**Navigation test satellite**

**Who needs it and why**
- A space agency must put new navigation signals on the air and test clocks in orbit before it orders a fleet.
- We build single craft to order: one a year, each for one customer.

**The job**
- Circular orbit, 23,200 km high, 14 hours a turn, eclipses up to one hour; two years of work.
- Broadcast right-hand circular signals near 1230 and 1570 MHz to the whole Earth disc.
- No single failed clock, signal generator or transmitter may stop the broadcast.

**Targets**
- Power from sunlight: 700 W, supplied at 28 V to the platform and 50 V to the payload.
- Launch mass: 700 kg at most.
- Room in the launcher: 2.1 x 1.6 x 1.8 m high.
- Launch load: 10 g along any axis.
- Half a turn about the Earth line within 5 minutes, also with one attitude actuator dead.
- Orbit changes: 50 m/s in all.
- Electronics stay between -10 and +45 °C.

**Must fit**
- The launcher's 937 clamp band: lip 945 mm across and 4.5 mm high, with a 15° flank.
- The adapter's centring spigot, 912 mm across and 2.5 mm high, and its 10 mm key.

**On the ground**
- Lifted by crane on four slings, fuelled and with all protection on.
- Solar cells stay protected until the last day. Two people remove the protection by hand, without tools, in pieces of 25 kg at most.
- Nothing that cuts, heats propellant or fires may be live while the craft sits on the launcher.

**Price**
- Aim: 25 million euros for the finished craft, with no tooling that only a series would repay.

## Design

**What the orbit and the launcher ask**

Three cases size the craft. At launch, 600 kg at 10 g pushes 59 kN sideways on a ring 937 mm across. In sunlight the craft must supply 700 W, of which I keep about 60 W to recharge after an eclipse. That leaves 640 W to live on. An hour's eclipse then takes up to 640 Wh, which two 28 V, 30 Ah batteries cover with 38% of their 1,680 Wh.

**Why it needs wings**

Silicon cells give about 132 W per square metre. The largest face that the launcher allows, 2.1 x 1.8 m, would give 500 W even when fully covered and square to the Sun. So the cells go on two wings that fold for launch. Triple-junction cells would halve the area, but the price aim decides for silicon.

Each wing has two panels of 1740 x 980 mm. A panel carries 300 cells in two strings of 150, and gives 175 W at 60 V. Carbon skins, 0.5 mm thick, on honeycomb keep a panel near 7 kg. The skins are bought, cut to shape.

**A box of sandwich panels on a ring**

Four decks and four walls enclose the units. They are 25 mm thick, with 1.5 mm aluminium skins on honeycomb, and weigh about 10 kg/m². A solid plate of equal bending stiffness would be 17 mm thick. Over 11.4 m² it would weigh about 520 kg, so it loses.

The clamp-band ring sits in a thrust cylinder with 30 radial M8 screws. Both start as seamless rolled rings and are machined all over. Eight 20 mm ribs, two behind each wall, carry the body's load down to the cylinder's flange, each by one M12. With the centre of mass assumed 620 mm above the flange, the moment is 36.5 kN m. The worst M12 then takes 36.5 x 0.439 / 0.828 = 19 kN. A class 70 stainless M12 yields at 84 x 450 = 38 kN. Without ribs, this load would enter the deck through small screws near its edge.

**An antenna for the whole disc**

The Earth fills a cone of 25°. One patch radiates over about 70° and would waste some seven-eighths of its power. I use 36 pairs of stacked copper discs in three rings, 106 mm across for the lower band and 89 mm for the upper. A bought beam former feeds them. A film sunshield without metal covers them. Its PPSU folds hot over a simple form, so it needs no mould.

**Opening the wings once**

Motors on six hinge lines would add weight and faults for a single movement, so springs open them. The root line gives 2.7 N m, falling to 1.2. The yoke and panel lines each give 3.0, falling to 1.2. Friction and cold wires must stay well below 1.2 N m, which has to be measured.

Springs alone would slam. A damper on each line limits the speed: referred to the root, (2.7 + 4 x 3.0) / (35 + 8 x 10) = 0.13 rad/s at the start. At the end the panels latch near 6°/s. Ropes on pulleys of 20 and 10 mm radius keep the lines in the ratio 1:2:2. Their pull is estimated at 110 N at most, still to be tested.

Four hold-downs clamp each folded wing, each with 2 kN through an aramid cord that a thermal knife cuts. At 10 g a 16 kg wing puts about 390 N on each, so the cups and cones stay shut. The cord is rated at 8 kN.

**Following the Sun**

An open wing weighs nothing in orbit, so its drive works only against bearing and slip-ring friction, which I put below 1 N m. A NEMA 17 stepper with a 49:1 head turns a 34-tooth pinion on a 200-tooth wheel, 288:1 in all. The head is the limit: 3 N m x 200/34 = 17.6 N m, or 16 after losses. The tooth force is then 16 / 0.05 = 320 N. It bends a tooth 8 mm wide at about 320 / (8 x 0.5 x 0.37) = 216 MPa, and tempered 42CrMo4 yields at 500 or more. Two preloaded 50 x 66 bearings, rated at 5 kN, carry the hollow shaft. Detent torque through the gearing holds the wing, so there is no brake.

**Turning and pushing**

Thrusters alone would spend propellant on every turn. Four reaction wheels stand in a pyramid, tilted 35°. Each steel rim stores 0.0102 x 450 = 4.6 N m s, and its motor gives 0.14 N m. The open craft has about 450 kg m² about the Earth line. If one wheel dies, an opposite pair still makes half a turn in about 220 s. A sealed case keeps the bearings' grease from drying out in vacuum. At 10 g a flywheel puts about 160 N on two 608 bearings.

For orbit changes I choose butane. At the 700 kg limit, 50 m/s needs 700 x 50 / (70 x 9.81) = 51 kg, with an assumed specific impulse of 70 s. I carry 52 kg. Nitrogen at 200 bar would need about 226 litres in costly bottles; two butane tanks hold 114 litres at up to about 4 bar. Their hoop stress is 0.4 x 170 / 2.5 = 27 MPa, and 304 yields at about 205, so spun and rolled stainless steel will do, which serves the price aim.

Heated gas at 1.2 bar through a 0.8 mm throat gives about 0.09 N. Four thrusters, canted 12° right and left in turn, also control attitude.

**Letting the heat out**

The wing walls see the Sun only at a grazing angle. Their bare black tops, 1.2 m² together, shed 500 W at about 29 °C, with an assumed emissivity of 0.88. Blankets cover most of the rest. Spreaders 10 mm thick carry the amplifiers' heat across the walls, and heat pipes cool the clocks. Heaters take over when the payload is off.

**Made once**

No die pays for one craft a year. Skins, covers and links are laser cut. Rails and posts are sawn from bar, ribs and hinges milled, and round parts turned or spun. Clocks, amplifiers, valves, slip rings and batteries are bought.

**Wires that move**

Wing leads cross each hinge in a loop, on the side away from the rope at the root, and pass through the drive shaft to a 12-track slip ring. Guides hold the ropes, so they cannot beat on the panels at launch. Leads to the closing walls have slack for unplugging.

**Building from the ring up**

Ring, base deck and ribs come first, then tanks and pipes, then the wing walls. The two equipped middle decks slide in from one end. The top deck and antenna follow, then the wing drives, closing walls, blankets and wings, and last the lifting links and covers.

For service, the closing walls come off. A whole wing comes off by four bolts, and ties and knives are renewed from outside.

**Check against the brief**

- Volume: met; nothing needs series tooling.
- Power: 700 W at the panels and both voltages met by rating when new, with nothing to spare. Missed at the 28 V and 50 V supplies, by what wiring, conversion and ageing take off, which is to be tested. Before release the panels must grow within the launcher's room until they make up for this loss, which costs mass, heavier covers and a slower half turn; whether 25 kg a cover and 5 minutes a half turn still hold is to be checked. The model doesn't have this change yet: it still shows the panels at their present size. Eclipse met, at 38% discharge, if the craft draws no more than 640 W.
- Launch mass: met, 600 kg.
- Room: met, 1.85 x 1.42 x 1.64 m over wire loops, tie caps and sensor hoods, with ground equipment off.
- Clamp band, spigot and key: met in nominal size, with a lip of 945 x 4.5 mm, a 15° flank, a recess of 912 x 2.5 mm and a 10 mm keyway. The model leaves spigot and key no play, so recess and keyway must get their tolerances from the adapter's drawing before release.
- 10 g: met by calculation at the rib bolts and hold-downs; the whole structure is to be tested.
- Half turn: met, about 220 s with one wheel dead, if the others start near rest.
- Orbit changes: 61 m/s calculated, after the cant's 2% loss; specific impulse to be tested.
- Signals and coverage: to be tested. Polarisation is less pure in the upper band.
- Single failures: met for clocks, signal generators and transmitters, by two chains that each have their own.
- Temperature and two-year life: to be tested.
- Lifting: met on upright slings; the fuelled craft with covers puts 1.6 kN on each link, 3.4 MPa beside its eye and about 15 at the eye's edge, while 7075-T6 yields near 500.
- Covers: met, about 19 kg each, held by four hand-pulled pins.
- Safety: met for knives, valves and the heaters of thrusters, tanks, plenum and base deck, whose supply two separation switches in series cut. Without them, only their board's own switches would hold the tank, plenum and deck heaters off on the launcher. Each separation switch has two poles of 10 A. Knives, valves and thruster heaters can draw (120 + 60 + 78) / 28 = 9.2 A through a pair, and the other heaters 130 / 28 = 4.6 A. That is nearly 14 A, too much for one pole, so the other heaters have the second.
- Price: not costed; parts, work and tests must be added up against the 25 million euros before release. Silicon cells, butane, commercial motors and stock metal serve it.

Some weak spots stay open. The power conditioner, clock control unit, multiplexer and beam former are single, and so is each band's RF switch. Each hinge line has one latch. The agency must be asked whether all these may stay single; its answer isn't in yet. The aluminium yoke grows more with heat than a carbon one would, and the sunshield's film has yet to prove itself in this orbit, so samples must first stand its radiation and ultraviolet light in a test, or the film must change.

design.py (build123d, millimetres) builds the pieces and their assembly, and ends with product, the parts list, where each made piece names the folder of its shop programs. Its other words: bodies: what moves as one, the first standing still; joins: how the copies of a body hold; joints: a tree, each at 0 in the pose drawn; stops: copies that meet at the end of a range; couples: gears, screws, belts and cables; springs: their two ends; cables: drawn only; order: each copy with the way it comes from, and how far; show: about six seconds of the product at work; stands: false if it is held, hung or bolted down; mounted: what a wall, door or bench holds; bends: pressed aside as the other moves; yearly: how many are made in a year; spec: the ratings, loads, sizes and flows of such a product; drives: what moves each axis. Part 1 of 6:

FILE: design.py
"""Z runs from the launch ring to the Earth face and y along the wing axis. The near half is the far half turned about z."""

import math
from collections import defaultdict
from contextlib import contextmanager

from build123d import *


# ---- Threads: pitch, clearance hole, cap head (across, high), button head (across, high), keys
PITCH = {3: 0.5, 4: 0.7, 5: 0.8, 6: 1.0, 8: 1.25, 10: 1.5, 12: 1.75}
CLEAR = {3: 3.4, 4: 4.5, 5: 5.5, 6: 6.6, 8: 9, 10: 11, 12: 13.5}
CAP_HEAD = {3: (5.5, 3, 2.5), 4: (7, 4, 3), 5: (8.5, 5, 4), 6: (10, 6, 5), 8: (13, 8, 6), 12: (18, 12, 10)}
BUTTON_HEAD = {3: (5.7, 1.65, 2), 4: (7.6, 2.2, 2.5), 5: (9.5, 2.75, 3), 6: (10.5, 3.3, 4), 8: (14, 4.4, 5)}
LEAD_IN, ROUND_PLUG_D, ROUND_PLUG_OUT = 0.4, 9.5, 14  # a keyed round plug passes the cable grommets

# ---- Launch ring: 937 clamp-band interface, lip 945 across with a 15 degree flank
RING_LIP_R, RING_LIP, RING_FLANK = 472.5, 4.5, 15
RING_IN_R, RING_OUT_R, RING_H = 451, 463, 55
RING_BLEND, RING_LEAD_IN = 1.5, 1
RING_SEAT_R, RING_SEAT_H, RING_KEY_W, RING_KEY_R = 456, 2.5, 10, 462  # the recess and keyway that centre and clock it on the adapter
RING_SCREWS, RING_SCREW, RING_SCREW_Z, SWITCH_SCREWS = 30, 8, 41, (3, 10)
THRUST_T, THRUST_Z = 4, 23
THRUST_IN_R = RING_OUT_R + 0.2  # both are machined; the ring stops on a shoulder, and the play is filled with liquid shim
THRUST_OUT_R, SWITCH_T = THRUST_IN_R + THRUST_T, 18
THRUST_WALL_R, THRUST_BLEND, FLANGE_IN_R, FLANGE_T, FLANGE_BOLT_R, FLANGE_BOLTS = 457, 3, 438, 32, 448, 24
FLANGE_TAP, TOE_TAP, LINING_Z, LINING_ANGLE = 15, 26, (57, 127), 179.5
SKIRT_T, SKIRT_Z, SKIRT_HOLE_R, SKIRT_LOW_R, SKIRT_HIGH_R, SKIRT_RIM_R, SKIRT_BEND = 1, 58, 474, 479, 516, 526, 3

# ---- Body: bonded sandwich panels on four posts, sixteen rails and eight thrust ribs
PANEL, SKIN = 25, 1.5
BODY_X, BODY_Y = 600, 530  # over the walls
INNER_X, INNER_Y = BODY_X - PANEL, BODY_Y - PANEL
BASE_Z, TOP_Z = 130, 1455  # undersides of the decks
AVIONICS_Z, PAYLOAD_Z = 560, 1110
FLOOR_Z = BASE_Z + PANEL
TOP_X, TOP_Y, TOP_R = 870, 546, 655
EAR_DROP = 107  # upright edge of a wing wall's ear, above its 45 degree slope
MID_X, MID_Y = 573, 478  # the middle decks slide in between the posts
POST_W, POST_D = 50, 25
POST_X, POST_Y = INNER_X - POST_W / 2, INNER_Y - POST_D / 2
POST_WALL_Z, POST_END_Z, POST_FOOT_X = (240, 360, 480, 600, 720, 840, 960, 1190), (270, 405, 540, 675, 810, 1080, 1348), (-12, 12)
FIT_GAP = 1  # round each closing wall, and at the ends of each side rail
RAIL_LEG, RAIL_T, RAIL_HOLE = 50, 10, 40
SIDE_RAIL_L, END_RAIL_L = 2 * (INNER_X - POST_W - FIT_GAP), 880
SIDE_RAIL_AT, END_RAIL_AT = (-300, -100, 100, 300), (-300, 0, 300)
FLOOR_SIDE_AT, FLOOR_END_AT = ([side * (275 + 50 * k) for side in (-1, 1) for k in range(count)] for count in (5, 4))  # clear of the ring, so that the thrust ribs take the body's load
# Two thrust ribs stand on the ring behind each wall. At 10 g sideways a rib's M12 takes 19 kN, and no other screw in the base deck or a wall more than 6 kN
THRUST_RIB_AT, THRUST_RIB_T, THRUST_RIB_TOP, THRUST_RIB_KNEE_Z, THRUST_RIB_TAP, THRUST_RIB_R = 120, 20, 54, 300, 20, 3
TOE_AT, TOE_H, TOE_EDGES, THRUST_RIB_SCREW_Z, RIB_WINDOW = 439, 45, (-14, 12), range(225, 496, 45), (500, 245)
PAYLOAD_RAIL_AT = (-440, -300, 0, 300, 440)  # a driver passes between and beside the amplifiers
WALL_NOTCH_Y, WALL_NOTCH = 460, (24, 20)  # the leads from the overhang lie in it, so a closing wall comes off without them
RAIL_LEVELS = ((FLOOR_Z, 1), (AVIONICS_Z, -1), (PAYLOAD_Z, -1), (TOP_Z, -1))  # deck face, and the way the upright leg points
CLEAT_LEG, CLEAT_T, CLEAT_FROM, CLEAT_TO = 15, 2, 580, 815
LINK_X, LINK_W, LINK_T, LINK_LOW, LINK_EYE_Z, LINK_EYE = 548, 55, 12, 1240, 1655, 16
LINK_SCREW_X, LINK_SCREW_Z = (-13, 13), (1300, 1332, 1364, 1396)
SPREADER_W, SPREADER_LOW, SPREADER_HIGH, SPREADER_T = 920, 1180, 1370, 10
SPREADER_SCREWS = [(40 * k, z) for z in (1308, 1348) for k in range(-11, 12)]
COAX_HOLES, S_BAND_HOLE = ((340, 1290), (340, 1272)), (372, 1215)  # the first two carry cables in the near wall, and vent the bay in the far one
CABLE_HOLE, HARNESS_HOLE, COAX_D = 12, 50, 6  # each is lined with a grommet

# ---- Earth face
BLANKET_T, BLANKET_BEND, BLANKET_DROP, BLANKET_HOLE_R, BLANKET_EDGE_R = 2, 10, 14, 636, 668
BLANKET_FLAP_X, BLANKET_CORNER = (385, 828), 32
RIM_ANGLE = 62
BLANKET_GAP, HEAD_HOLE, BLANKET_HEM, CORNER_BLANKET_X, THRUSTER_BAY = 2, 14, 24, 150, (330, 90)  # the blankets of the ends and the base
RADIATOR_Z, EAR_NOTCH = 1060, (826, 1385)
ANTENNA_R, ANTENNA_T, ANTENNA_LIFT, ANTENNA_BOLT_R, ANTENNA_BOLT_TURNS = 648, 6, 10, 625, range(60, 121, 10)
FORMER_R, FORMER_T, PROBE_D, PROBE_HOLE, PROBE_CLEAR = 590, 6, 1.5, 1.6, 15
PROBE_COLLAR = (13, 1)
DIELECTRIC_R, DIELECTRIC_T, UPPER_DIELECTRIC_T = 575, 20, 10
LOWER_PATCH_D, UPPER_PATCH_D = 106, 89  # they resonate at 1230 MHz (E5 and E6) and 1570 MHz (E1)
PATCH_T, PATCH_RINGS = 0.5, ((6, 170), (12, 340), (18, 510))
PROBE_R, PATCH_TURN = 28, 90  # each patch has two probes at a right angle, and is turned so much from its neighbour
SHIELD_SIDES, SHIELD_T, SHIELD_TOP_Z, SHIELD_FLAT, SHIELD_BEND, SHIELD_SLOPE, SHIELD_GAP = 22, 0.5, 1632, 575, 45, 73, 1
SHIELD_TURN = -72  # where the first seam stands
HEM_BEND, HEM_GAP, HEM_TAP, PLATE_CORNER = 3, 1, 11, 150  # each gore ends in a hem that is screwed to the antenna plate's edge
STAY_W, STAY_T = 16, 1
STAY_RING = (534, 550)
EARTH_SENSOR_AT = (736, 425)
HOOD_T, HOOD_FLAT, HOOD_OVAL = 2, 94, 14  # wall, straight part of its long sides, length less width
HOOD_ROWS = ((0, 226), (16, 196), (40, 174), (128, 166), (144, 152), (154, 126))  # height, length
REFLECTOR_AT, REFLECTOR_SIZE, PRISM_D, PRISM_PITCH = (-772, 60), (184, 394, 36), 27, 30
S_BAND_D, S_BAND_TOP_AT, S_BAND_EAR_AT = 70, (858, 532), (-848, 1425)
S_BAND_EARTH_AT, S_BAND_EARTH_H, S_BAND_EARTH_SCREWS = (800, 228), 14, ((0, -24), (0, 24))  # the two patches that face the Earth
SUN_SENSOR_AT, SUN_SENSOR_SIZE = (461, 1411), (82, 82, 70)
END_SENSOR_AT = (-250, 960)  # on each closing wall: the Sun stays square to the wing axis
TIE_BASES = ((220, 1380), (-170, 1384), (344, 1374), (-400, 1372))
TEST_PLUGS = ((622, 1395), (-630, 1400), (455, 1280), (-412, 1280), (-447, 1280), (-482, 1280))

# ---- Wings: y of the mid-planes when folded, and the hinge lines between them
WING_Z = 725
WING_L, WING_W, WING_T, WING_SKIN = 1740, 980, 20, 0.5
YOKE_Y, STACK_PITCH = 570, 48
INNER_PANEL_Y, OUTER_PANEL_Y = YOKE_Y + STACK_PITCH, YOKE_Y + 2 * STACK_PITCH
HINGE_GAP = 25  # hinge axis to a panel's edge
HINGE_X = WING_L / 2 + HINGE_GAP
YOKE_HINGE_Y, PANEL_HINGE_Y = YOKE_Y + STACK_PITCH / 2, INNER_PANEL_Y + STACK_PITCH / 2
YOKE_HINGE_AT, PANEL_HINGE_AT = 75, 380
CELL_L, CELL_W, CELL_T, CELL_GAP, CELL_COLUMNS, CELL_ROWS = 82, 54, 0.4, 2, 19, 8  # each half of a panel is one string, which lacks a whole cell at each hold-down
CELL_LANE, BUS_W, BUS_AT, TAB_LAP = 38, 5, (28, 18), 8  # half the bare lane between the strings, in which their bus bars run
FEED_X, FEED_Z, FEED_POLE, TERMINAL_SIZE, TURRET_H = 615, -24, 2.5, (60, 68, 1), 3  # the leads come through the panel to a terminal board in that lane
INNER_FEED_AT, OUTER_FEED_AT = (FEED_X, FEED_Z), (-FEED_X, FEED_Z)
HOLD_DOWNS = [(x, z) for x in (-421, 421) for z in (-289, 289)]
HOLD_BUSH_R, HOLD_BORE_R, HOLD_BOLT_R, TIE_D = 17, 7, 27, 4
HOLD_BASE_H = YOKE_HINGE_Y - BODY_Y
TIE_CAP_H, HOLD_FOOT_R, HOLD_FOOT_T = 20, 35, 10
TIE_SEAT_Z, TIE_CUT_Z, ANCHOR_THREAD, ANCHOR_L, ANCHOR_HEX, ANCHOR_HOLE = 36, 50, 6, 10, 8, 16  # above the wall
KNIFE_THREAD, KNIFE_L, KNIFE_LEAD_X = 10, 38, 496

# ---- Hinges
AXIS_H = (STACK_PITCH - WING_T) / 2  # axis above a leaf's seat
LEAF_L, LEAF_T, LEAF_NOTCH, KNUCKLE_R, HINGE_PIN = 62, 5, 17, 8, 6
FORK_Y, FORK_TOE, TONGUE_Y = (37.5, 45), 28, (29.3, 36.3)  # without flanges on its bushes a hinge floats 1.2 each way
LEAF_SCREWS, LEAF_DOWELS, LEAF_DOWEL, KEEPER_HOLES = ((38, -26), (38, 26), (55, 0)), ((52, -22), (52, 22)), 4, ((16, -16), (16, 16))
TOOTH_D, TOOTH_SHANK, TOOTH_X, TOOTH_R, TOOTH_H, TOOTH_SLOPE = 4, 4.5, 6, 2.5, 2.5, 8
LATCH_T, LATCH_W, LATCH_TIP, LATCH_TAIL, LATCH_SCREWS = 0.3, 16, -23, 24, ((20, -4), (20, 4))
LATCH_BEND, LATCH_TAB, LATCH_PIN_Z, LATCH_PIN, LATCH_WEDGE = 1.2, 28, 18, 2, 0.15
LATCH_WINDOW, LATCH_WINDOW_W = (LATCH_WEDGE - TOOTH_X - TOOTH_R, -2.5), 7  # its far edge wedges on the tooth's cone before the leaf lies flat, so no play is left
MAGNET_D, MAGNET_H, MAGNET_Z, REED_SIZE = 5, 3, 3, (14, 5, 3)
REED_AT = (KNUCKLE_R + MAGNET_H / 2, sum(FORK_Y) / 2)  # the magnet comes to lie beside it, along it
DOWEL_FIT = 0.02  # a dowel's hole is reamed so much under size
SPRING_WIRE, SPRING_R, SPRING_PITCH, SPRING_LEG, SPRING_TURNS = 2.3, 7.5, 2.65, 24, 20  # the coils stand apart, so they do not rub
SPRING_SPLAY = math.degrees(math.atan((AXIS_H - LEAF_T - SPRING_R - SPRING_WIRE / 2) / SPRING_LEG))
HINGE_SPRING_WRAP, HINGE_SPRING_FREE = 360 * SPRING_TURNS + 180 - 2 * SPRING_SPLAY, -300  # wound up so far when shut: 1.5 N m, and 0.6 N m when open
ROOT_SPRING_WIRE, ROOT_SPRING_R, ROOT_SPRING_PITCH, ROOT_SPRING_TURNS, ROOT_SPRING_SPLAY, ROOT_SPRING_LEGS = 2.8, 11, 3.15, 9, 15, (28, 36)
ROOT_SPRING_WRAP, ROOT_SPRING_FREE = 360 * ROOT_SPRING_TURNS + 90 + ROOT_SPRING_SPLAY, -160  # 2.7 N m, and 1.2 N m when open
ROOT_LEG_D, ARBOR_R, ARBOR_L, ROOT_ARBOR_R, ROOT_ARBOR_L = 3.2, 5.75, 58, 9, 33
SYNC_D, SYNC_R, SYNC_Z, SYNC_RIM, SYNC_GROOVE = 1.5, 10, 13.5, 1.5, 2
BALL_POCKET, TURNBUCKLE, TENSIONER = 4, (6, 50), (6, 45)  # a ball that is swaged on the rope lies in each pulley's pocket
QUADRANT_ARM, QUADRANT_H, QUADRANT_FOOT, QUADRANT_SCREWS = 10, 17, 7, (38, 55)
GUIDE_R, GUIDE_AT, GUIDE_SCREW = 7, ((-15, 32), (4, 50)), 5
ROOT_PIN, ROOT_PIN_L, ROOT_R, ROOT_AXIS_H, ROOT_BASE_T = 8, 100, 10, 32, 10
ROOT_FORK_Y, ROOT_LUG_Y, ROOT_BASE_X = (24, 36), (37.2, 55), (-26, 32)
ROOT_BOLTS = [(x, y) for x in (-17, 17) for y in (-30, 30)]  # clear of pulley, spring and yoke, so the whole wing comes off by them
ROOT_LEDGE_X, ROOT_LEDGE_Y, ROOT_LEDGE_H, ROOT_HOLD_OPEN = 21, 37, 19.2, (-7, 17)
ROOT_STOP_X, ROOT_REED_Y, ROOT_MAGNET_Y, ROOT_KEY, ROOT_KEY_R = -5, 47.8, 41.5, 4, 16  # the magnet comes to stand over the reed's end
WING_PLUG_D, WING_PLUG_Z, WING_PLUG_NOSE, WING_SOCKET_L = 16, (2.5, 7.5), (12, 6), 22
DAMPER_D, DAMPER_L, DAMPER_LEVER_T, DAMPER_LEVER_X, DAMPER_FOOT_T, DAMPER_FOOT_X = 36, 40, 4, 28, 9, 16
# Each hinge line has a damper that matches its springs, so the ropes only trim the timing: they carry 110 N at most, the lines keep step within 5 degrees, and latch at under 6 degrees a second
LINE_DAMPER_D, LINE_DAMPER_L, LINE_DAMPER_SHAFT, LINE_DAMPER_GAP, YOKE_DAMPER_Z, PANEL_DAMPER_Z = 24, 36, (8, 12), 1, -136, -310
CASE_ARM_Z, LEVER_ARM_Z = QUADRANT_ARM / 2, -LINE_DAMPER_GAP - QUADRANT_ARM / 2
# Guides hold each run every 300 to 380; turnbuckle and tensioner slide in sleeves, which at the root also keep the harness off the rope
SLEEVE_D, SLEEVE_BORE, SLEEVE_L, SLEEVE_BACK, FITTING_BACK, ROPE_HOLE, HARNESS_EYE = 8, 6.4, 160, 114, 64, 3, 14  # sleeve and fitting begin so far before their guide
YOKE_GUIDE_X, YOKE_GUIDE_T, YOKE_GUIDE_RIM, SLEEVE_HOLE = (150, 520), 8, 4, SLEEVE_D + 0.1
PANEL_GUIDE_X, PANEL_GUIDE_SIZE, PANEL_RUN_H, PANEL_SLEEVE_X = range(-750, 751, 300), (25, 16, 16), (7, 18), 450
ROOT_SPRING_Y = -8.3  # where the coil begins
ROOT_BAR_X, ROOT_END_X = (26, 46), 70
TUBE_D, TUBE_WALL, TUBE_AT, TUBE_SOCKET = 16, 1.5, 45, 30
TIP_HALF, TIP_BAR_X, TIP_END_X = 150, 63, 100
TUBE_FROM, TUBE_TO = ROOT_END_X - TUBE_SOCKET, HINGE_X - TIP_END_X + TUBE_SOCKET

# ---- Ground cover
COVER_Y, COVER_T, COVER_AWAY = 725, 3, 4500  # it is carried clear of the open wing
COVER_HALF = ((822, -614), (838, -598), (838, -481), (905, -481), (918, -468), (918, -412), (940, -390),
              (940, 386), (918, 408), (918, 463), (905, 476), (840, 476), (840, 488), (825, 503))
COVER_SIGHT_HOLES, COVER_SIGHT = ((477, 292), (553, 308)), 16
HANDLE_AT, HANDLE_SPAN, HANDLE_RISE, HANDLE_D, HANDLE_BEND = (793, 358), 115, 35, 10, 15
COVER_PIN, STAND_OFF_SPIGOT, STAND_OFF_FLANGE, STAND_OFF_STEP = 8, 14, 48, 6
STAND_OFF_BORE, STAND_OFF_CUP_R, STAND_OFF_CUP_H = 8.4, 11.1, 5  # the cups carry the cover on the tie caps, and the pins only keep it there
RIB_W, RIB_WALL, RIB_Z, UPRIGHT_X, UPRIGHT_Z = 25, 2, 245, 680, (-580, 460)
RIB_L = 2 * UPRIGHT_X - RIB_W - 1
STAND_OFF_H = COVER_Y - (OUTER_PANEL_Y + STACK_PITCH / 2 + TIE_CAP_H)
LANYARD_D, LANYARD_L, TAPE_DROP, TAPE_SIZE = 3, 205, 165, (90, 14, 0.3)
PAD_AT, PAD_SIZE = (903, 175), (70, 66, 1)

# ---- Wing drive: z points out of the wall, from its inner face
MODULE, WHEEL_TEETH, PINION_TEETH, BACKLASH, GEARHEAD = 0.5, 200, 34, 0.05, 49
MOTOR_X = MODULE * (WHEEL_TEETH + PINION_TEETH) / 2
DRIVE_BEARING = (50, 66, 8)
DRIVE_BEARING_Z, DRIVE_SEAT_R, DRIVE_JOURNAL_R = (0, PANEL - DRIVE_BEARING[2]), 33.015, 25.004  # H7 and bonded in the housing, k5 on the shaft
DRIVE_FACE_Z = YOKE_Y - ROOT_AXIS_H - INNER_Y
DRIVE_R, DRIVE_NOSE_R, DRIVE_BOLT_R, DRIVE_BACK_Z, DRIVE_PLATE_T = 82, 42, 77.5, -31, 7
DRIVE_DECK_Z, ENCODER_R, READER_Y, READER_BOLTS = -8, 40.7, 66, [(x, y) for x in (-14, 14) for y in (-58, 58)]
GEAR_Z, GEAR_BOLT_R, PINION_Z = (-28, -20), 14.5, (-29, -19)
GEAR_SEAT_R, GEAR_JOURNAL_R = 20, 19.98  # both are ground
MOTOR_BOLT_R, SLIP_RING_BOLT_R = 14, 28
DRIVE_HOUSING = [(73, DRIVE_BACK_Z, -0.5), (DRIVE_R, DRIVE_BACK_Z, -0.5), (DRIVE_R, 0, -0.5), (DRIVE_NOSE_R, 0), (DRIVE_NOSE_R, PANEL, -1), (DRIVE_SEAT_R, PANEL, -0.5),
                 (DRIVE_SEAT_R, DRIVE_BEARING_Z[1]), (31, DRIVE_BEARING_Z[1]), (31, 8), (DRIVE_SEAT_R, 8), (DRIVE_SEAT_R, -6, -0.5), (43, -6), (43, DRIVE_DECK_Z), (73, DRIVE_DECK_Z)]
DRIVE_SHAFT = [(8, -22, -0.5), (GEAR_JOURNAL_R, -22, -0.5), (GEAR_JOURNAL_R, 0.5), (DRIVE_JOURNAL_R, 0.5, -0.5), (DRIVE_JOURNAL_R, PANEL), (27.3, PANEL), (27.3, PANEL + 0.6), (40, PANEL + 0.6, -0.3),
               (40, DRIVE_FACE_Z, -0.5), (11.98, DRIVE_FACE_Z), (11.98, DRIVE_FACE_Z + 2, -0.4), (8, DRIVE_FACE_Z + 2, -0.5)]  # the flange leaves a labyrinth gap of 0.6
GEAR_BLANK = [(9, GEAR_Z[0], -0.5), (MODULE * (WHEEL_TEETH + 2) / 2, GEAR_Z[0]), (MODULE * (WHEEL_TEETH + 2) / 2, GEAR_Z[1]), (26, GEAR_Z[1], 1), (26, -18, -0.3),
              (GEAR_SEAT_R, -18, -0.3), (GEAR_SEAT_R, -22.2, 0.6), (9, -22.2)]
PINION_BLANK = [(4, -35.5, -0.3), (7.5, -35.5, -0.3), (7.5, PINION_Z[0]), (MODULE * (PINION_TEETH + 2) / 2, PINION_Z[0]), (MODULE * (PINION_TEETH + 2) / 2, PINION_Z[1]), (4, PINION_Z[1], -0.3)]
PINION_SCREW_Z = -32.3

# ---- Reaction wheel, 203 across and 102 high
WHEEL_R, WHEEL_H, WHEEL_BOLT_R, WHEEL_FLOOR, WHEEL_RIM_R, WHEEL_RIM_Z = 101.5, 102, 95.25, 6, 90, 36
WHEEL_COVER_T, WHEEL_COVER_Z, WHEEL_COVER_SCREW_Z, WHEEL_SEAL_Z = 2.5, 20, 24, (31.5, 34.2)
COVER_MOUTH_R, COVER_BORE_R, COVER_MOUTH_Z, COVER_BORE_Z, COVER_LEAD = 100, 99.2, 28, 38, 20  # the bored mouth and its screw holes pass clear over the seal, and a cone leads it into the bore
WHEEL_PILOT_R, WHEEL_PILOT_Z, WHEEL_LAND_R = COVER_MOUTH_R - 0.05, COVER_MOUTH_Z - 0.5, COVER_BORE_R - 0.05
WHEEL_GROOVE_R, WHEEL_JOURNAL_R, WHEEL_HUB_R = 97.7, 4.003, 3.99  # the seal is squeezed by a quarter; the journals are k5
TOWER_R, TOWER_Z, TOWER_BOLT_R, PLINTH_R, PLINTH_Z, BOARD_BOLT_R = 31, 60, 28, 42, 14, 37
WHEEL_BEARING, WHEEL_SEAT_R = (8, 22, 7), 11.015  # both outer rings slide in and are bonded, so no fit is pressed through the balls
WHEEL_BEARING_Z, STATOR_Z, WHEEL_LEAD_Z, WHEEL_PLUG_Z, PURGE_R = (11, 63), 30, 50, 11.5, 66
WHEEL_BOARD_R, BOARD_T, TACHO_R, TACHO_AT = (32, 88), 1.6, 78, (-60, -45)
FLY_R, FLY_IN_R, FLY_Z, FLY_HUB_Z, BALANCE_R, BALANCE_HOLES, SPOKES = 97, 87, (44, 70), (78, 88), 92, 24, 6
WHEEL_BASE = [(0, 0), (WHEEL_R, 0, -0.5), (WHEEL_R, WHEEL_COVER_Z), (WHEEL_PILOT_R, WHEEL_COVER_Z), (WHEEL_PILOT_R, WHEEL_PILOT_Z, -0.4), (WHEEL_LAND_R, WHEEL_PILOT_Z),
              (WHEEL_LAND_R, WHEEL_SEAL_Z[0]), (WHEEL_GROOVE_R, WHEEL_SEAL_Z[0]), (WHEEL_GROOVE_R, WHEEL_SEAL_Z[1]),
              (WHEEL_LAND_R, WHEEL_SEAL_Z[1]), (WHEEL_LAND_R, WHEEL_RIM_Z, -0.8), (TOWER_R, WHEEL_RIM_Z), (TOWER_R, TOWER_Z, -0.3), (25.025, TOWER_Z, -0.4), (25.025, STATOR_Z), (23.8, STATOR_Z),
              (23.8, 19), (WHEEL_SEAT_R, 19, -0.5), (WHEEL_SEAT_R, WHEEL_BEARING_Z[0]), (9, WHEEL_BEARING_Z[0]), (9, WHEEL_FLOOR), (0, WHEEL_FLOOR)]
TOWER_CAP = [(WHEEL_SEAT_R, 56, -0.5), (25, 56, -0.5), (25, TOWER_Z), (TOWER_R, TOWER_Z), (TOWER_R, 64, -0.3), (16, 64), (16, 74, -2), (8.5, 74), (8.5, 71.2), (WHEEL_SEAT_R, 71.2)]
WHEEL_SHAFT = [(0, 10), (WHEEL_JOURNAL_R, 10, -0.4), (WHEEL_JOURNAL_R, 18), (5.5, 18), (5.5, 24), (14.5, 24, -0.5), (14.5, 28), (12.985, 28), (12.985, 42, -0.5), (5.5, 42), (5.5, WHEEL_BEARING_Z[1]),
               (WHEEL_JOURNAL_R, WHEEL_BEARING_Z[1]), (WHEEL_JOURNAL_R, 70), (WHEEL_HUB_R, 70), (WHEEL_HUB_R, 84), (3.2, 84), (3.2, 87), (4, 87), (4, 95, -0.8), (0, 95)]
FLYWHEEL = [(4, FLY_HUB_Z[0]), (20, FLY_HUB_Z[0]), (FLY_IN_R, 67), (FLY_IN_R, FLY_Z[0], -0.5), (FLY_R, FLY_Z[0], -0.5), (FLY_R, FLY_Z[1], -0.5), (FLY_IN_R, FLY_Z[1]),
            (14, 82), (10, FLY_HUB_Z[1]), (4, FLY_HUB_Z[1], -0.3)]  # the spokes meet the ring at its top
FLY_WINDOW = ((34, 0, 9), (80, -33, 9), (87, 0, 60), (80, 33, 9))
WHEEL_COVER = [(0, WHEEL_H - WHEEL_COVER_T), (26, WHEEL_H - WHEEL_COVER_T, 20), (WHEEL_R - WHEEL_COVER_T, 84, 8), (WHEEL_R - WHEEL_COVER_T, WHEEL_COVER_Z)]  # inside
WHEEL_TILT, WHEEL_AT_R = 35, 400
BRACKET_T, BRACKET_W, BRACKET_BEND, BRACKET_SLOPE, BRACKET_FOOT, BRACKET_SCREW_Y, BRACKET_WINDOW = 5, 186, 7, 236, 34, 60, 150

# ---- Propulsion: two tanks of 57 litres, a plenum and four heated thrusters
TANK_R, TANK_T, TANK_SHELL, TANK_X, TANK_Z, TANK_PORT = 170, 2.5, 400, 260, 365, 30
BAFFLE_T, BAFFLE_Y, BAFFLE_HOLE, BAFFLE_HOLES_R = 1.5, 170, 70, 110
DOME_RISE = 168  # to the flat for the boss
BOSS_Y = TANK_SHELL / 2 + DOME_RISE + TANK_T - 2
PIPE_D, PIPE_WALL, PIPE_BEND, PIPE_LOOP_Y = 6.35, 0.9, 20, 432
TANK_BOSS = [(2, -1), (14.9, -1, -0.3), (14.9, 2), (22, 2), (22, 8, -0.5), (8, 15), (8, 35, -1), (3.2, 35), (3.2, 25), (2, 25)]
TANK_BRACKET_T, TANK_BRACKET_BEND, TANK_BRACKET_L, TANK_BRACKET_W, TANK_BRACKET_H = 6, 9, 220, 100, 72
TANK_BRACKET_Y, TANK_SCREW, TANK_HEATER_L, TANK_HEATER_ANGLE, THERMOSTAT_H = 125, (85, 25), 200, 40, 12
FILL_AT, FILL_HOLE, FILL_NECK = (365, 432), 20.4, 20  # the valve is reached from under the base deck
PLENUM_R, PLENUM_WALL, PLENUM_FOOT_H, PLENUM_TUBE_L, PLENUM_BOLT_R, PIPE_Z = 44.45, 2, 36, 154, 36, 26
PLENUM_HEATER_L, PLENUM_HEATER_T = 120, 3
PLENUM_FOOT = [(0, 0), (50, 0, -0.5), (50, PLENUM_FOOT_H, -0.5), (42.35, PLENUM_FOOT_H), (42.35, PLENUM_FOOT_H + 4, -0.5), (10, PLENUM_FOOT_H + 4), (10, 8), (0, 8)]
PLENUM_HEAD = [(10, -4), (42.35, -4, -0.5), (42.35, 0), (50, 0, -0.5), (50, 40, -3), (0, 40), (0, 28), (10, 28)]
PLENUM_HEAD_Z = FLOOR_Z + PLENUM_FOOT_H + PLENUM_TUBE_L
THRUSTER_R, THRUSTER_VALVE, FEED_VALVE_L, PIPE_SOCKET = 390, (44, 30, 32), 70, 8
THRUSTER_CANT = 12  # about its pipe, right and left in turn: opposite thrusters give yaw, neighbours roll or pitch
VALVE_INLET_Z, VALVE_EAR_T, VALVE_SCREWS, COIL_R, COIL_H = 15, 5, ((0, -20), (0, 20)), 13, 28
WEDGE_L, WEDGE_W, WEDGE_SCREWS, WEDGE_BORE, THRUSTER_HOLE, THRUSTER_HOLE_Y = 65, 60, ((-24, 6), (24, 6)), 25, 32, 8
STEM_D, STEM_PITCH, STEM_L, STEM_RELIEF, SHANK_D, STEM_BORE = 16, 1.5, 10, (6.85, 2.5), 24, 8.3
STEM_SEAL = (16, 2, 1.5)  # the seal's bore and cord, and the depth of its gland in the valve, which the shank shuts metal to metal
THROAT_D, THROAT_Z, CHAMBER_D, CHAMBER_Z, NOZZLE_Z, NOZZLE_ANGLE = 0.8, -97, 8, -95, -104, 60
NECK_R, NECK_Z, HEATER_Z, HEATER_L, HEATER_D, EXCHANGER_L = 5.25, (-68, -48), -96, 28, 32, 24  # the neck keeps the heat from the deck
THRUSTER = [(STEM_BORE / 2, STEM_L), (STEM_D / 2, STEM_L, -1), (STEM_D / 2, STEM_RELIEF[1]), STEM_RELIEF, (STEM_RELIEF[0], 0), (SHANK_D / 2, 0, -0.3), (SHANK_D / 2, NECK_Z[1]),
            (NECK_R, NECK_Z[1]), (NECK_R, NECK_Z[0]), (SHANK_D / 2, NECK_Z[0]), (SHANK_D / 2, HEATER_Z), (6, HEATER_Z - 3), (6, NOZZLE_Z),
            (THROAT_D / 2 + (THROAT_Z - NOZZLE_Z) * math.tan(math.radians(NOZZLE_ANGLE / 2)), NOZZLE_Z), (THROAT_D / 2, THROAT_Z), (THROAT_D / 2, CHAMBER_Z),
            (CHAMBER_D / 2, CHAMBER_Z), (CHAMBER_D / 2, NECK_Z[0]), (STEM_BORE / 2, NECK_Z[0])]

# ---- Electronics trays and bought units
TRAY_L, TRAY_W, TRAY_H, TRAY_WALL, TRAY_FLOOR, TRAY_BOSS_H, TRAY_LID_T, STACK_X = 170, 190, 28, 3, 3, 8, 6, 420
TRAY_TIES = [(x, y) for x in (-78, 78) for y in (-88, 88)]
TRAY_BOSSES = [(x, y) for x in (-74, 74) for y in (-66, 66)]
TRAY_BOARD, TRAY_PLUG_Y, TRAY_PLUG_L, TRAY_NOTCH, TRAY_SILL = (160, 144), (-30, 30), 40, 42, 8
SOCKET_SETBACK, SOCKET_LOCKS = 4.94, (-16.65, 16.65)  # a right-angle DA-15 socket, IEC 60807-3: its locks behind the board's edge, and along it
STACK = ("Power board", "Power board", "Computer board", "Drive board")
FOOT, FOOT_T, PLUG_H, COAX_H = 16, 10, 30, 16
UNITS = {"Battery": (190, 160, 220), "Power conditioner": (280, 200, 220), "Clock control unit": (170, 260, 140), "Signal generator": (300, 220, 190),
         "Upconverter": (280, 200, 160), "Multiplexer": (260, 260, 110), "S-band radio": (190, 160, 90), "Gyro": (120, 110, 100),
         "Rubidium clock": (210, 124, 117), "Amplifier": (256, 110, 70), "Radiation monitor": (150, 130, 70), "Particle spectrometer": (150, 130, 50), "RF switch": (90, 92, 60)}
AVIONICS_UNITS = (("Power conditioner", 0, 0, 0), ("Battery", 0, 225, 90), ("Battery", 0, -225, -90))  # name, x, y, turn
PAYLOAD_UNITS = (("Clock control unit", -130, 0, 0), ("Multiplexer", 160, 0, 0), ("Signal generator", -340, 272, 0), ("Signal generator", -340, -272, 0),
                 ("Upconverter", 20, 255, 0), ("Upconverter", 20, -255, 0), ("S-band radio", 330, 315, 0), ("S-band radio", 330, -315, 0), ("Gyro", 420, 75, 0), ("Gyro", 420, -75, 0),
                 ("RF switch", 300, 183, 0), ("RF switch", 300, -183, 0))
CLOCK_PLATE_X, CLOCK_PLATE, CLOCK_Y, CLOCK_LIFT = -400, (250, 320, 10), 68, 10
CLOCK_HEATER_Y, CLOCK_HEATER = 146, (150, 20, 1)
WALL_HEATER_AT, WALL_HEATER = (250, 1157), (380, 34, 0.5)  # behind the radiators; they make up for the payload when it is off
DECK_HEATER_AT, DECK_HEATER, DECK_THERMOSTAT_X = (320, -54), (180, 36, 0.5), 70  # one along each thruster's pipe and valve; they keep the whole tank bay above +10 C
HEAT_PIPE_X, HEAT_PIPE_Y, HEAT_PIPE_TOP, HEAT_PIPE_W, HEAT_PIPE_T, HEAT_PIPE_BEND = -515, 40, 1380, 12, 8, 32
CLOCK_PLATE_SCREWS = [(x, y) for x in (-100, 100) for y in (-148, 148)]
AMPLIFIER_AT, MONITOR_Z, ROD_Z, ROD_TURN, ROD_L, ROD_SADDLE, ROD_PLUG_H = (160, 1244), 880, 740, 35, 440, 160, 54
HARNESS_AT, PAYLOAD_HOLE_Y, HEATER_HOLE = (500, 165), 215, (344, 30)  # holes for the harness in the decks
SPLICE_SIZE, SPLICE_PITCH, SPLICE_SOCKETS, SPLICE_AT = (20, 164, 16), 8, 19, (490, 330)
AVIONICS_LANE, PAYLOAD_LANE = 870, 1372  # the lowest leads above each deck's units
JACKS, JACK_PITCH = {"Clock control unit": 4, "Signal generator": 2, "Upconverter": 3, "Multiplexer": 4, "S-band radio": 3, "Rubidium clock": 1, "Amplifier": 2, "RF switch": 3}, 30
ARMING_AT = (300, 650)

UP = (Align.CENTER, Align.CENTER, Align.MIN)
DOWN = (Align.CENTER, Align.CENTER, Align.MAX)


def sin(degrees):
    return math.sin(math.radians(degrees))


def cos(degrees):
    return math.cos(math.radians(degrees))


def tan(degrees):
    return math.tan(math.radians(degrees))


def polar(radius, count, start=0.0):
    return [(radius * cos(start + 360 * k / count), radius * sin(start + 360 * k / count)) for k in range(count)]


def four(x, y):
    return [(i * x, j * y) for i in (-1, 1) for j in (-1, 1)]


def moved(points, x, y, turn=0.0):
    return [(x + u * cos(turn) - v * sin(turn), y + u * sin(turn) + v * cos(turn)) for u, v in points]


def sized(points, diameter):
    return [(x, y, diameter) for x, y in points]


def frame(origin, z=(0, 0, 1), x=(1, 0, 0)):
    return Location(Plane(origin=origin, x_dir=x, z_dir=z))


def radial(radius, angle, z):
    """A place on a cylinder, with its z pointing outward."""
    return frame((radius * cos(angle), radius * sin(angle), z), (cos(angle), sin(angle), 0), (0, 0, 1))


def feet(unit):
    length, width, _ = UNITS[unit]
    return four(length / 2 + FOOT / 2, width / 2 - 12)


def unit_holes(units):
    return sized([p for name, x, y, turn in units for p in moved(feet(name), x, y, turn)], CLEAR[5])


# ---- The wheel bracket's underside, from its inner foot to its outer one; the wheel stands in the middle of the slope
BRACKET_RISE = BRACKET_SLOPE * sin(WHEEL_TILT)
BRACKET_RUN = BRACKET_SLOPE * cos(WHEEL_TILT) + BRACKET_RISE * tan(WHEEL_TILT)
BRACKET_LINE = [(-BRACKET_RUN / 2 - BRACKET_FOOT, 0), (-BRACKET_RUN / 2, 0), (-BRACKET_RUN / 2 + BRACKET_SLOPE * cos(WHEEL_TILT), BRACKET_RISE), (BRACKET_RUN / 2, 0), (BRACKET_RUN / 2 + BRACKET_FOOT, 0)]
BRACKET_SCREWS = four(BRACKET_RUN / 2 + BRACKET_FOOT - 9, BRACKET_SCREW_Y)
WHEEL_SEAT = Pos(BRACKET_LINE[1][0], 0, 0) * Rot(0, -WHEEL_TILT, 0) * Pos(BRACKET_SLOPE / 2, 0, BRACKET_T)
WHEEL_TURNS = (45, 135, 225, 315)

# ---- Hole patterns that panels share with what is screwed to them
SIDE_RAIL_SCREWS = [(x, side * (INNER_Y - RAIL_HOLE)) for side in (1, -1) for x in SIDE_RAIL_AT]
END_RAIL_SCREWS = [(side * (INNER_X - RAIL_HOLE), y) for side in (1, -1) for y in END_RAIL_AT]
FLOOR_RAIL_SCREWS = [(x, side * (INNER_Y - RAIL_HOLE)) for side in (1, -1) for x in FLOOR_SIDE_AT] + [(side * (INNER_X - RAIL_HOLE), y) for side in (1, -1) for y in FLOOR_END_AT]
TOE_SCREWS = four(THRUST_RIB_AT, TOE_AT) + four(TOE_AT, THRUST_RIB_AT)
RIB_TOP_SCREWS = four(THRUST_RIB_AT, INNER_Y - RAIL_HOLE) + four(INNER_X - RAIL_HOLE, THRUST_RIB_AT)
WALL_RIB_SCREWS = [(side * THRUST_RIB_AT, z) for side in (1, -1) for z in THRUST_RIB_SCREW_Z]
PAYLOAD_RAIL_SCREWS = [(x, side * (INNER_Y - RAIL_HOLE)) for side in (1, -1) for x in PAYLOAD_RAIL_AT]
POST_FOOT_SCREWS = [(x + along, y) for x, y in four(POST_X, POST_Y) for along in POST_FOOT_X]
FLANGE_SCREWS = polar(FLANGE_BOLT_R, FLANGE_BOLTS, 180 / FLANGE_BOLTS)
TANK_SCREWS = [p for x, y in four(TANK_X, TANK_BRACKET_Y) for p in moved(four(*TANK_SCREW), x, y)]
HEATER_HOLES = [moved([HEATER_HOLE], 0, 0, 90 * k)[0] for k in range(4)]
PLENUM_SCREWS = polar(PLENUM_BOLT_R, 4, 45)
THRUSTERS = ((0, 1), (90, -1), (180, 1), (270, -1))  # turn about z, and hand of the cant
THRUSTER_HOLES = [p for turn, hand in THRUSTERS for p in moved([(THRUSTER_R, hand * THRUSTER_HOLE_Y)], 0, 0, turn)]
THRUSTER_SCREWS = [p for turn, hand in THRUSTERS for p in moved([(THRUSTER_R + x, hand * y) for x, y in WEDGE_SCREWS], 0, 0, turn)]
WHEEL_BRACKET_SCREWS = [p for turn in WHEEL_TURNS for p in moved(BRACKET_SCREWS, WHEEL_AT_R * cos(turn), WHEEL_AT_R * sin(turn), turn)]
STACK_TIES = [p for x in (STACK_X, -STACK_X) for p in moved(TRAY_TIES, x, 0)]
DECK_ANTENNA_FEED = (S_BAND_TOP_AT[0], S_BAND_TOP_AT[1] - 54)
ANTENNA_SCREWS = [(side * ANTENNA_BOLT_R * cos(a), side * ANTENNA_BOLT_R * sin(a)) for side in (1, -1) for a in ANTENNA_BOLT_TURNS] + four(350, 150)
ANTENNA_FEEDS = ((60, -572), (80, -570))
PATCHES = [(x, y, PATCH_TURN * k) for count, radius in PATCH_RINGS for k, (x, y) in enumerate(polar(radius, count))]
LOWER_PROBE, UPPER_PROBE = ([(way * PROBE_R, 0), (0, way * PROBE_R)] for way in (1, -1))
LOWER_PROBES, UPPER_PROBES = ([p for at in PATCHES for p in moved(pair, *at)] for pair in (LOWER_PROBE, UPPER_PROBE))
HEM_TURNS = [SHIELD_TURN + 360 * (k + 0.5) / SHIELD_SIDES for k in range(SHIELD_SIDES)]
EARTH_SENSOR_SCREWS = four(50, 42)
REFLECTOR_SCREWS = moved(four(70, 170), *REFLECTOR_AT)
WALL_POST_SCREWS = [(side * POST_X, z) for side in (1, -1) for z in POST_WALL_Z]
WALL_FLOOR_SCREWS = [(x, FLOOR_Z + RAIL_HOLE) for x in FLOOR_SIDE_AT]
WALL_RAIL_SCREWS = [(x, z + way * RAIL_HOLE) for z, way in RAIL_LEVELS[1:] for x in SIDE_RAIL_AT]
LINK_SCREWS = [(x, z) for x in LINK_SCREW_X for z in LINK_SCREW_Z]
DRIVE_SCREWS = polar(DRIVE_BOLT_R, 6, 0)
DRIVE_PLATE_SCREWS = polar(DRIVE_BOLT_R, 6, 30)
HOLD_SCREWS = polar(HOLD_BOLT_R, 3, 60)  # the knife points along +x, away from the wall's middle
SUN_SENSOR_SCREWS, SUN_SENSOR_PLUG, S_BAND_SCREWS = ((-25, -23), (25, -23)), (0, -23), ((-12, -30), (12, -30))
AMPLIFIER_SCREWS = [p for side in (1, -1) for p in moved(feet("Amplifier"), side * AMPLIFIER_AT[0], AMPLIFIER_AT[1])]
END_POST_SCREWS = [(side * POST_Y, z) for side in (1, -1) for z in POST_END_Z]
END_WALL_RAIL_SCREWS = [(y, FLOOR_Z + RAIL_HOLE) for y in FLOOR_END_AT] + [(y, z + way * RAIL_HOLE) for z, way in RAIL_LEVELS[1:] for y in END_RAIL_AT]
ROD_SCREWS = four(ROD_SADDLE, 26)
YOKE_LEAF_SCREWS, YOKE_LEAF_DOWELS = ([(HINGE_X - x, side * YOKE_HINGE_AT + z) for side in (1, -1) for x, z in holes] for holes in (LEAF_SCREWS, LEAF_DOWELS))
PANEL_LEAF_SCREWS, PANEL_LEAF_DOWELS = ([(x - HINGE_X, side * PANEL_HINGE_AT + z) for side in (1, -1) for x, z in holes] for holes in (LEAF_SCREWS, LEAF_DOWELS))
QUADRANT_Z = 2 * SYNC_Z - QUADRANT_ARM / 2  # middle of a quadrant's arm
HANDLE_SCREWS = [(x + side * HANDLE_SPAN / 2, z) for x, z in four(*HANDLE_AT) for side in (1, -1)]

HARNESS_HOLES, PAYLOAD_HOLES = moved([HARNESS_AT], 0, 0) + moved([HARNESS_AT], 0, 0, 180), [(HARNESS_AT[0], side * PAYLOAD_HOLE_Y) for side in (1, -1)]
TOP_CABLE_HOLES = [(s * x, s * y) for s in (1, -1) for x, y in (EARTH_SENSOR_AT, DECK_ANTENNA_FEED, S_BAND_EARTH_AT)]
WALL_CABLE_HOLES = [(s * SUN_SENSOR_AT[0], SUN_SENSOR_AT[1] + SUN_SENSOR_PLUG[1]) for s in (1, -1)] + [(math.copysign(KNIFE_LEAD_X, x), WING_Z + z) for x, z in HOLD_DOWNS]
END_CABLE_HOLES = [(0, MONITOR_Z), *moved([SUN_SENSOR_PLUG], *END_SENSOR_AT)]
END_WALL_HEADS = END_POST_SCREWS + moved(ROD_SCREWS, 0, ROD_Z, ROD_TURN)

BASE_DECK_HOLES = (sized(FLOOR_RAIL_SCREWS + POST_FOOT_SCREWS + TANK_SCREWS + FLANGE_SCREWS, CLEAR[6]) + sized(TOE_SCREWS, CLEAR[12]) + sized(PLENUM_SCREWS + THRUSTER_SCREWS, CLEAR[5])
                   + sized(THRUSTER_HOLES, THRUSTER_HOLE) + sized(HEATER_HOLES, CABLE_HOLE) + sized([FILL_AT, (-FILL_AT[0], -FILL_AT[1])], FILL_HOLE))
AVIONICS_DECK_HOLES = (sized(WHEEL_BRACKET_SCREWS, CLEAR[5]) + sized(SIDE_RAIL_SCREWS + END_RAIL_SCREWS + STACK_TIES, CLEAR[6]) + sized(RIB_TOP_SCREWS, CLEAR[8])
                       + unit_holes(AVIONICS_UNITS) + sized(HARNESS_HOLES, HARNESS_HOLE))
PAYLOAD_DECK_HOLES = sized(PAYLOAD_RAIL_SCREWS + END_RAIL_SCREWS, CLEAR[6]) + sized(moved(CLOCK_PLATE_SCREWS, CLOCK_PLATE_X, 0), CLEAR[5]) + unit_holes(PAYLOAD_UNITS) + sized(PAYLOAD_HOLES, HARNESS_HOLE)
TOP_DECK_HOLES = (sized(SIDE_RAIL_SCREWS + END_RAIL_SCREWS, CLEAR[6]) + sized(ANTENNA_SCREWS + REFLECTOR_SCREWS, CLEAR[5]) + sized([*TOP_CABLE_HOLES, *ANTENNA_FEEDS], CABLE_HOLE)
                  + [hole for s in (1, -1) for hole in sized(moved(EARTH_SENSOR_SCREWS, s * EARTH_SENSOR_AT[0], s * EARTH_SENSOR_AT[1]), CLEAR[5])
                     + sized(moved(S_BAND_EARTH_SCREWS, s * S_BAND_EARTH_AT[0], s * S_BAND_EARTH_AT[1]), CLEAR[5])
                     + [(s * S_BAND_TOP_AT[0], s * (S_BAND_TOP_AT[1] - 36), CLEAR[5])]])
WING_WALL_HOLES = (sized(WALL_POST_SCREWS + moved(DRIVE_SCREWS, 0, WING_Z) + moved(S_BAND_SCREWS, *S_BAND_EAR_AT), CLEAR[5]) + sized(WALL_FLOOR_SCREWS + WALL_RIB_SCREWS + WALL_RAIL_SCREWS, CLEAR[6])
                   + [hole for s in (1, -1) for hole in sized(moved(LINK_SCREWS, s * LINK_X, 0), CLEAR[6]) + sized(moved(SUN_SENSOR_SCREWS, s * SUN_SENSOR_AT[0], SUN_SENSOR_AT[1]), CLEAR[5])]
                   + [hole for x, z in HOLD_DOWNS for hole in sized(moved(HOLD_SCREWS, x, WING_Z + z, 180 * (x < 0)), CLEAR[5])]
                   + sized(SPREADER_SCREWS, CLEAR[4]) + sized([*COAX_HOLES, S_BAND_HOLE, *WALL_CABLE_HOLES], CABLE_HOLE) + [(0, WING_Z, 2 * DRIVE_NOSE_R + 0.4)])
CLOSING_WALL_HOLES = (sized(END_WALL_HEADS + moved(feet("Radiation monitor"), 0, MONITOR_Z) + moved(SUN_SENSOR_SCREWS, *END_SENSOR_AT), CLEAR[5])
                      + sized(END_WALL_RAIL_SCREWS + WALL_RIB_SCREWS, CLEAR[6]) + sized(END_CABLE_HOLES, CABLE_HOLE) + [(*ARMING_AT, 20.4)])
HOLD_HOLES = sized(HOLD_DOWNS, 2 * HOLD_BUSH_R + 0.2)
DOWEL_SLIP = LEAF_DOWEL + DOWEL_FIT  # reamed in a jig that puts both hinges of a line on one axis
INNER_PANEL_HOLES = (HOLD_HOLES + [(*INNER_FEED_AT, CABLE_HOLE)] + sized(YOKE_LEAF_DOWELS + PANEL_LEAF_DOWELS, DOWEL_SLIP)
                     + sized(YOKE_LEAF_SCREWS + PANEL_LEAF_SCREWS + [(HINGE_X - x, z) for x in QUADRANT_SCREWS for z in (-QUADRANT_Z, QUADRANT_ARM / 2, YOKE_DAMPER_Z - LEVER_ARM_Z)]
                             + [(x - HINGE_X, PANEL_DAMPER_Z + CASE_ARM_Z) for x in QUADRANT_SCREWS], CLEAR[4]))
OUTER_PANEL_HOLES = (HOLD_HOLES + [(*OUTER_FEED_AT, CABLE_HOLE)] + sized(PANEL_LEAF_DOWELS, DOWEL_SLIP)
                     + sized(PANEL_LEAF_SCREWS + [(x - HINGE_X, z) for x in QUADRANT_SCREWS for z in (QUADRANT_Z, PANEL_DAMPER_Z + LEVER_ARM_Z)], CLEAR[4]))

# ================================================================ Sketches and features

def outline(points, plane=Plane.XY):
    """A closed outline; a point's third number rounds its corner, or chamfers it if negative."""
    with BuildSketch(plane) as sketch:
        Polygon(*[p[:2] for p in points], align=None)
        for p in points:
            if len(p) > 2 and p[2]:
                corner = sketch.vertices().sort_by_distance((p[0], p[1], 0))[0]
                fillet(corner, p[2]) if p[2] > 0 else chamfer(corner, -p[2])
    return sketch.sketch


def strip(line, thickness):
    """The outline of a bent sheet that lies to the left of a line; a point's third number is the line's radius there."""
    ways = [math.atan2(b[1] - a[1], b[0] - a[0]) for a, b in zip(line, line[1:])]
    other = []
    for p, before, after in zip(line, ways[:1] + ways, ways + ways[-1:]):
        turn = math.remainder(after - before, math.tau)
        out, middle = thickness / math.cos(turn / 2), before + turn / 2
        other.append((p[0] - out * math.sin(middle), p[1] + out * math.cos(middle), p[2] - math.copysign(thickness, turn) if len(p) > 2 else 0))
    return [*line, *other[::-1]]


def both_sides(half):
    """An outline that is symmetric about the x axis, from its half at +y."""
    return [*half, *[(p[0], -p[1], *p[2:]) for p in half[::-1]]]


def turn_about_z(points):
    revolve(outline(points, Plane.XZ), Axis.Z)


def drill(diameter, depth, *places):
    """Holes that run down from each place, against its z."""
    with Locations(*places):
        Cylinder(diameter / 2, depth, align=DOWN, mode=Mode.SUBTRACT)


def lead_in(diameter, *places):
    """A chamfer at the mouth of each hole."""
    with Locations(*places):
        Cone(diameter / 2 - LEAD_IN, diameter / 2 + LEAD_IN, 2 * LEAD_IN, align=DOWN, mode=Mode.SUBTRACT)


def through_plug(at=(0, 0), length=PANEL + ROUND_PLUG_OUT):
    """A socket under a unit, with its keyed plug, that reaches through the panel to where a finger gets at it."""
    with Locations(at):
        Cylinder(ROUND_PLUG_D / 2, length, align=DOWN)


def at_height(points, z):
    return [Pos(x, y, z) for x, y in points]


def from_below(points, z):
    return [Pos(x, y, z) * Rot(180, 0, 0) for x, y in points]


def block(xs, ys, zs, mode=Mode.ADD):
    with Locations((min(xs), min(ys), min(zs))):
        Box(abs(xs[1] - xs[0]), abs(ys[1] - ys[0]), abs(zs[1] - zs[0]), align=(Align.MIN,) * 3, mode=mode)


def pierced(shape, holes):
    with BuildSketch() as sketch:
        add(shape)
        for diameter in sorted({d for _, _, d in holes}):
            with Locations(*[(x, y) for x, y, d in holes if d == diameter]):
                Circle(diameter / 2, mode=Mode.SUBTRACT)
    return sketch.sketch


def flat_piece(sketch, thickness):
    with BuildPart() as piece:
        extrude(sketch, thickness, dir=(0, 0, 1))
    return piece.part


def round_piece(points):
    with BuildPart() as piece:
        turn_about_z(points)
    return piece.part


def sleeve(bore, outside, length):
    return round_piece([(bore / 2, 0), (outside / 2, 0), (outside / 2, length), (bore / 2, length)])


def gear_outline(teeth, z):
    """Involute teeth of 20 degrees, the first one on +x."""
    pitch = MODULE * teeth / 2
    base, root, tip = pitch * cos(20), pitch - 1.25 * MODULE, pitch + MODULE

    def involute(radius):
        angle = math.acos(min(base / radius, 1))
        return math.tan(angle) - angle

    def flank(k, side):
        turns = [(r, math.tau * k / teeth + side * ((math.pi * MODULE / 2 - BACKLASH) / (2 * pitch) + involute(pitch) - involute(r))) for r in (root, pitch, tip)]
        return [Vector(r * math.cos(a), r * math.sin(a), z) for r, a in turns]

    edges = []
    for k in range(teeth):
        rising, falling = flank(k, -1), flank(k, 1)[::-1]
        edges += [Edge.make_three_point_arc(*rising), Edge.make_line(rising[2], falling[0]), Edge.make_three_point_arc(*falling), Edge.make_line(falling[2], flank(k + 1, -1)[0])]
    return Face(Wire(edges))


# ================================================================ Sandwich panels: two skins bonded to a honeycomb core
# Each bolt passes a flanged aluminium spool that is potted into the core and takes its clamp load; those for M6 and larger are potted 36 across, and bear 9 kN in the base deck
# and 6.6 kN elsewhere. The spools are drawn as part of the core

def base_deck_sketch():
    return pierced(outline(both_sides([(-BODY_X, BODY_Y), (BODY_X, BODY_Y)])), BASE_DECK_HOLES)


def avionics_deck_sketch():
    return pierced(outline(both_sides([(-MID_X, MID_Y, 5), (MID_X, MID_Y, 5)])), AVIONICS_DECK_HOLES)


def payload_deck_sketch():
    return pierced(outline(both_sides([(-MID_X, MID_Y, 5), (MID_X, MID_Y, 5)])), PAYLOAD_DECK_HOLES)


def top_deck_sketch():
    with BuildSketch() as deck:
        Rectangle(2 * TOP_X, 2 * TOP_Y)
        Circle(TOP_R)
        with Locations(*four(LINK_X, TOP_Y)):  # notches for the lifting links
            Rectangle(LINK_W + 4, 2 * (TOP_Y - BODY_Y + 1), mode=Mode.SUBTRACT)
    return pierced(deck.sketch, TOP_DECK_HOLES)


def wing_wall_sketch():
    half = [(BODY_X, FLOOR_Z), (BODY_X, TOP_Z - EAR_DROP - (TOP_X - BODY_X)), (TOP_X, TOP_Z - EAR_DROP), (TOP_X, TOP_Z)]
    return pierced(outline(half + [(-x, z) for x, z in half[::-1]]), WING_WALL_HOLES)


def closing_wall_sketch():
    half, low, high = INNER_Y - FIT_GAP, FLOOR_Z + FIT_GAP, TOP_Z - FIT_GAP
    (near, far), floor = (side * WALL_NOTCH[0] / 2 - WALL_NOTCH_Y for side in (1, -1)), high - WALL_NOTCH[1]
    return pierced(outline([(-half, low), (half, low), (half, high), (near, high), (near, floor, 6), (far, floor, 6), (far, high), (-half, high)]), CLOSING_WALL_HOLES)


def inner_panel_sketch():
    return pierced(outline(both_sides([(-WING_L / 2, WING_W / 2, 3), (WING_L / 2, WING_W / 2, 3)])), INNER_PANEL_HOLES)


def outer_panel_sketch():
    return pierced(outline(both_sides([(-WING_L / 2, WING_W / 2, 3), (WING_L / 2, WING_W / 2, 3)])), OUTER_PANEL_HOLES)


def make_base_deck_skin():
    return flat_piece(base_deck_sketch(), SKIN)


def make_base_deck_core():
    return flat_piece(base_deck_sketch(), PANEL - 2 * SKIN)


def make_avionics_deck_skin():
    return flat_piece(avionics_deck_sketch(), SKIN)


def make_avionics_deck_core():
    return flat_piece(avionics_deck_sketch(), PANEL - 2 * SKIN)


def make_payload_deck_skin():
    return flat_piece(payload_deck_sketch(), SKIN)


def make_payload_deck_core():
    return flat_piece(payload_deck_sketch(), PANEL - 2 * SKIN)


def make_top_deck_skin():
    return flat_piece(top_deck_sketch(), SKIN)


def make_top_deck_core():
    return flat_piece(top_deck_sketch(), PANEL - 2 * SKIN)


def make_wing_wall_skin():
    return flat_piece(wing_wall_sketch(), SKIN)


def make_wing_wall_core():
    return flat_piece(wing_wall_sketch(), PANEL - 2 * SKIN)


def make_closing_wall_skin():
    return flat_piece(closing_wall_sketch(), SKIN)


def make_closing_wall_core():
    return flat_piece(closing_wall_sketch(), PANEL - 2 * SKIN)


def make_inner_panel_skin():
    return flat_piece(inner_panel_sketch(), WING_SKIN)


def make_inner_panel_core():
    return flat_piece(inner_panel_sketch(), WING_T - 2 * WING_SKIN)


def make_outer_panel_skin():
    return flat_piece(outer_panel_sketch(), WING_SKIN)


def make_outer_panel_core():
    return flat_piece(outer_panel_sketch(), WING_T - 2 * WING_SKIN)


# ================================================================ Launch ring and frame

RING_FLANK_Z = RING_LIP + (RING_LIP_R - RING_OUT_R) * tan(RING_FLANK)
RING_SECTION = [(RING_IN_R, RING_SEAT_H), (RING_SEAT_R, RING_SEAT_H), (RING_SEAT_R, 0), (RING_LIP_R, 0), (RING_LIP_R, RING_LIP), (RING_OUT_R, RING_FLANK_Z, RING_BLEND),
                (RING_OUT_R, RING_H, -RING_LEAD_IN), (RING_IN_R, RING_H)]
FLANGE_Z = BASE_Z - FLANGE_T
THRUST_SECTION = [(THRUST_IN_R, THRUST_Z), (THRUST_OUT_R, THRUST_Z), (THRUST_OUT_R, BASE_Z), (FLANGE_IN_R, BASE_Z), (FLANGE_IN_R, FLANGE_Z), (THRUST_WALL_R, FLANGE_Z, THRUST_BLEND),
                  (THRUST_WALL_R, RING_H), (THRUST_IN_R, RING_H)]
RING_SCREW_TURNS = [360 * (k + 0.5) / RING_SCREWS for k in range(RING_SCREWS)]
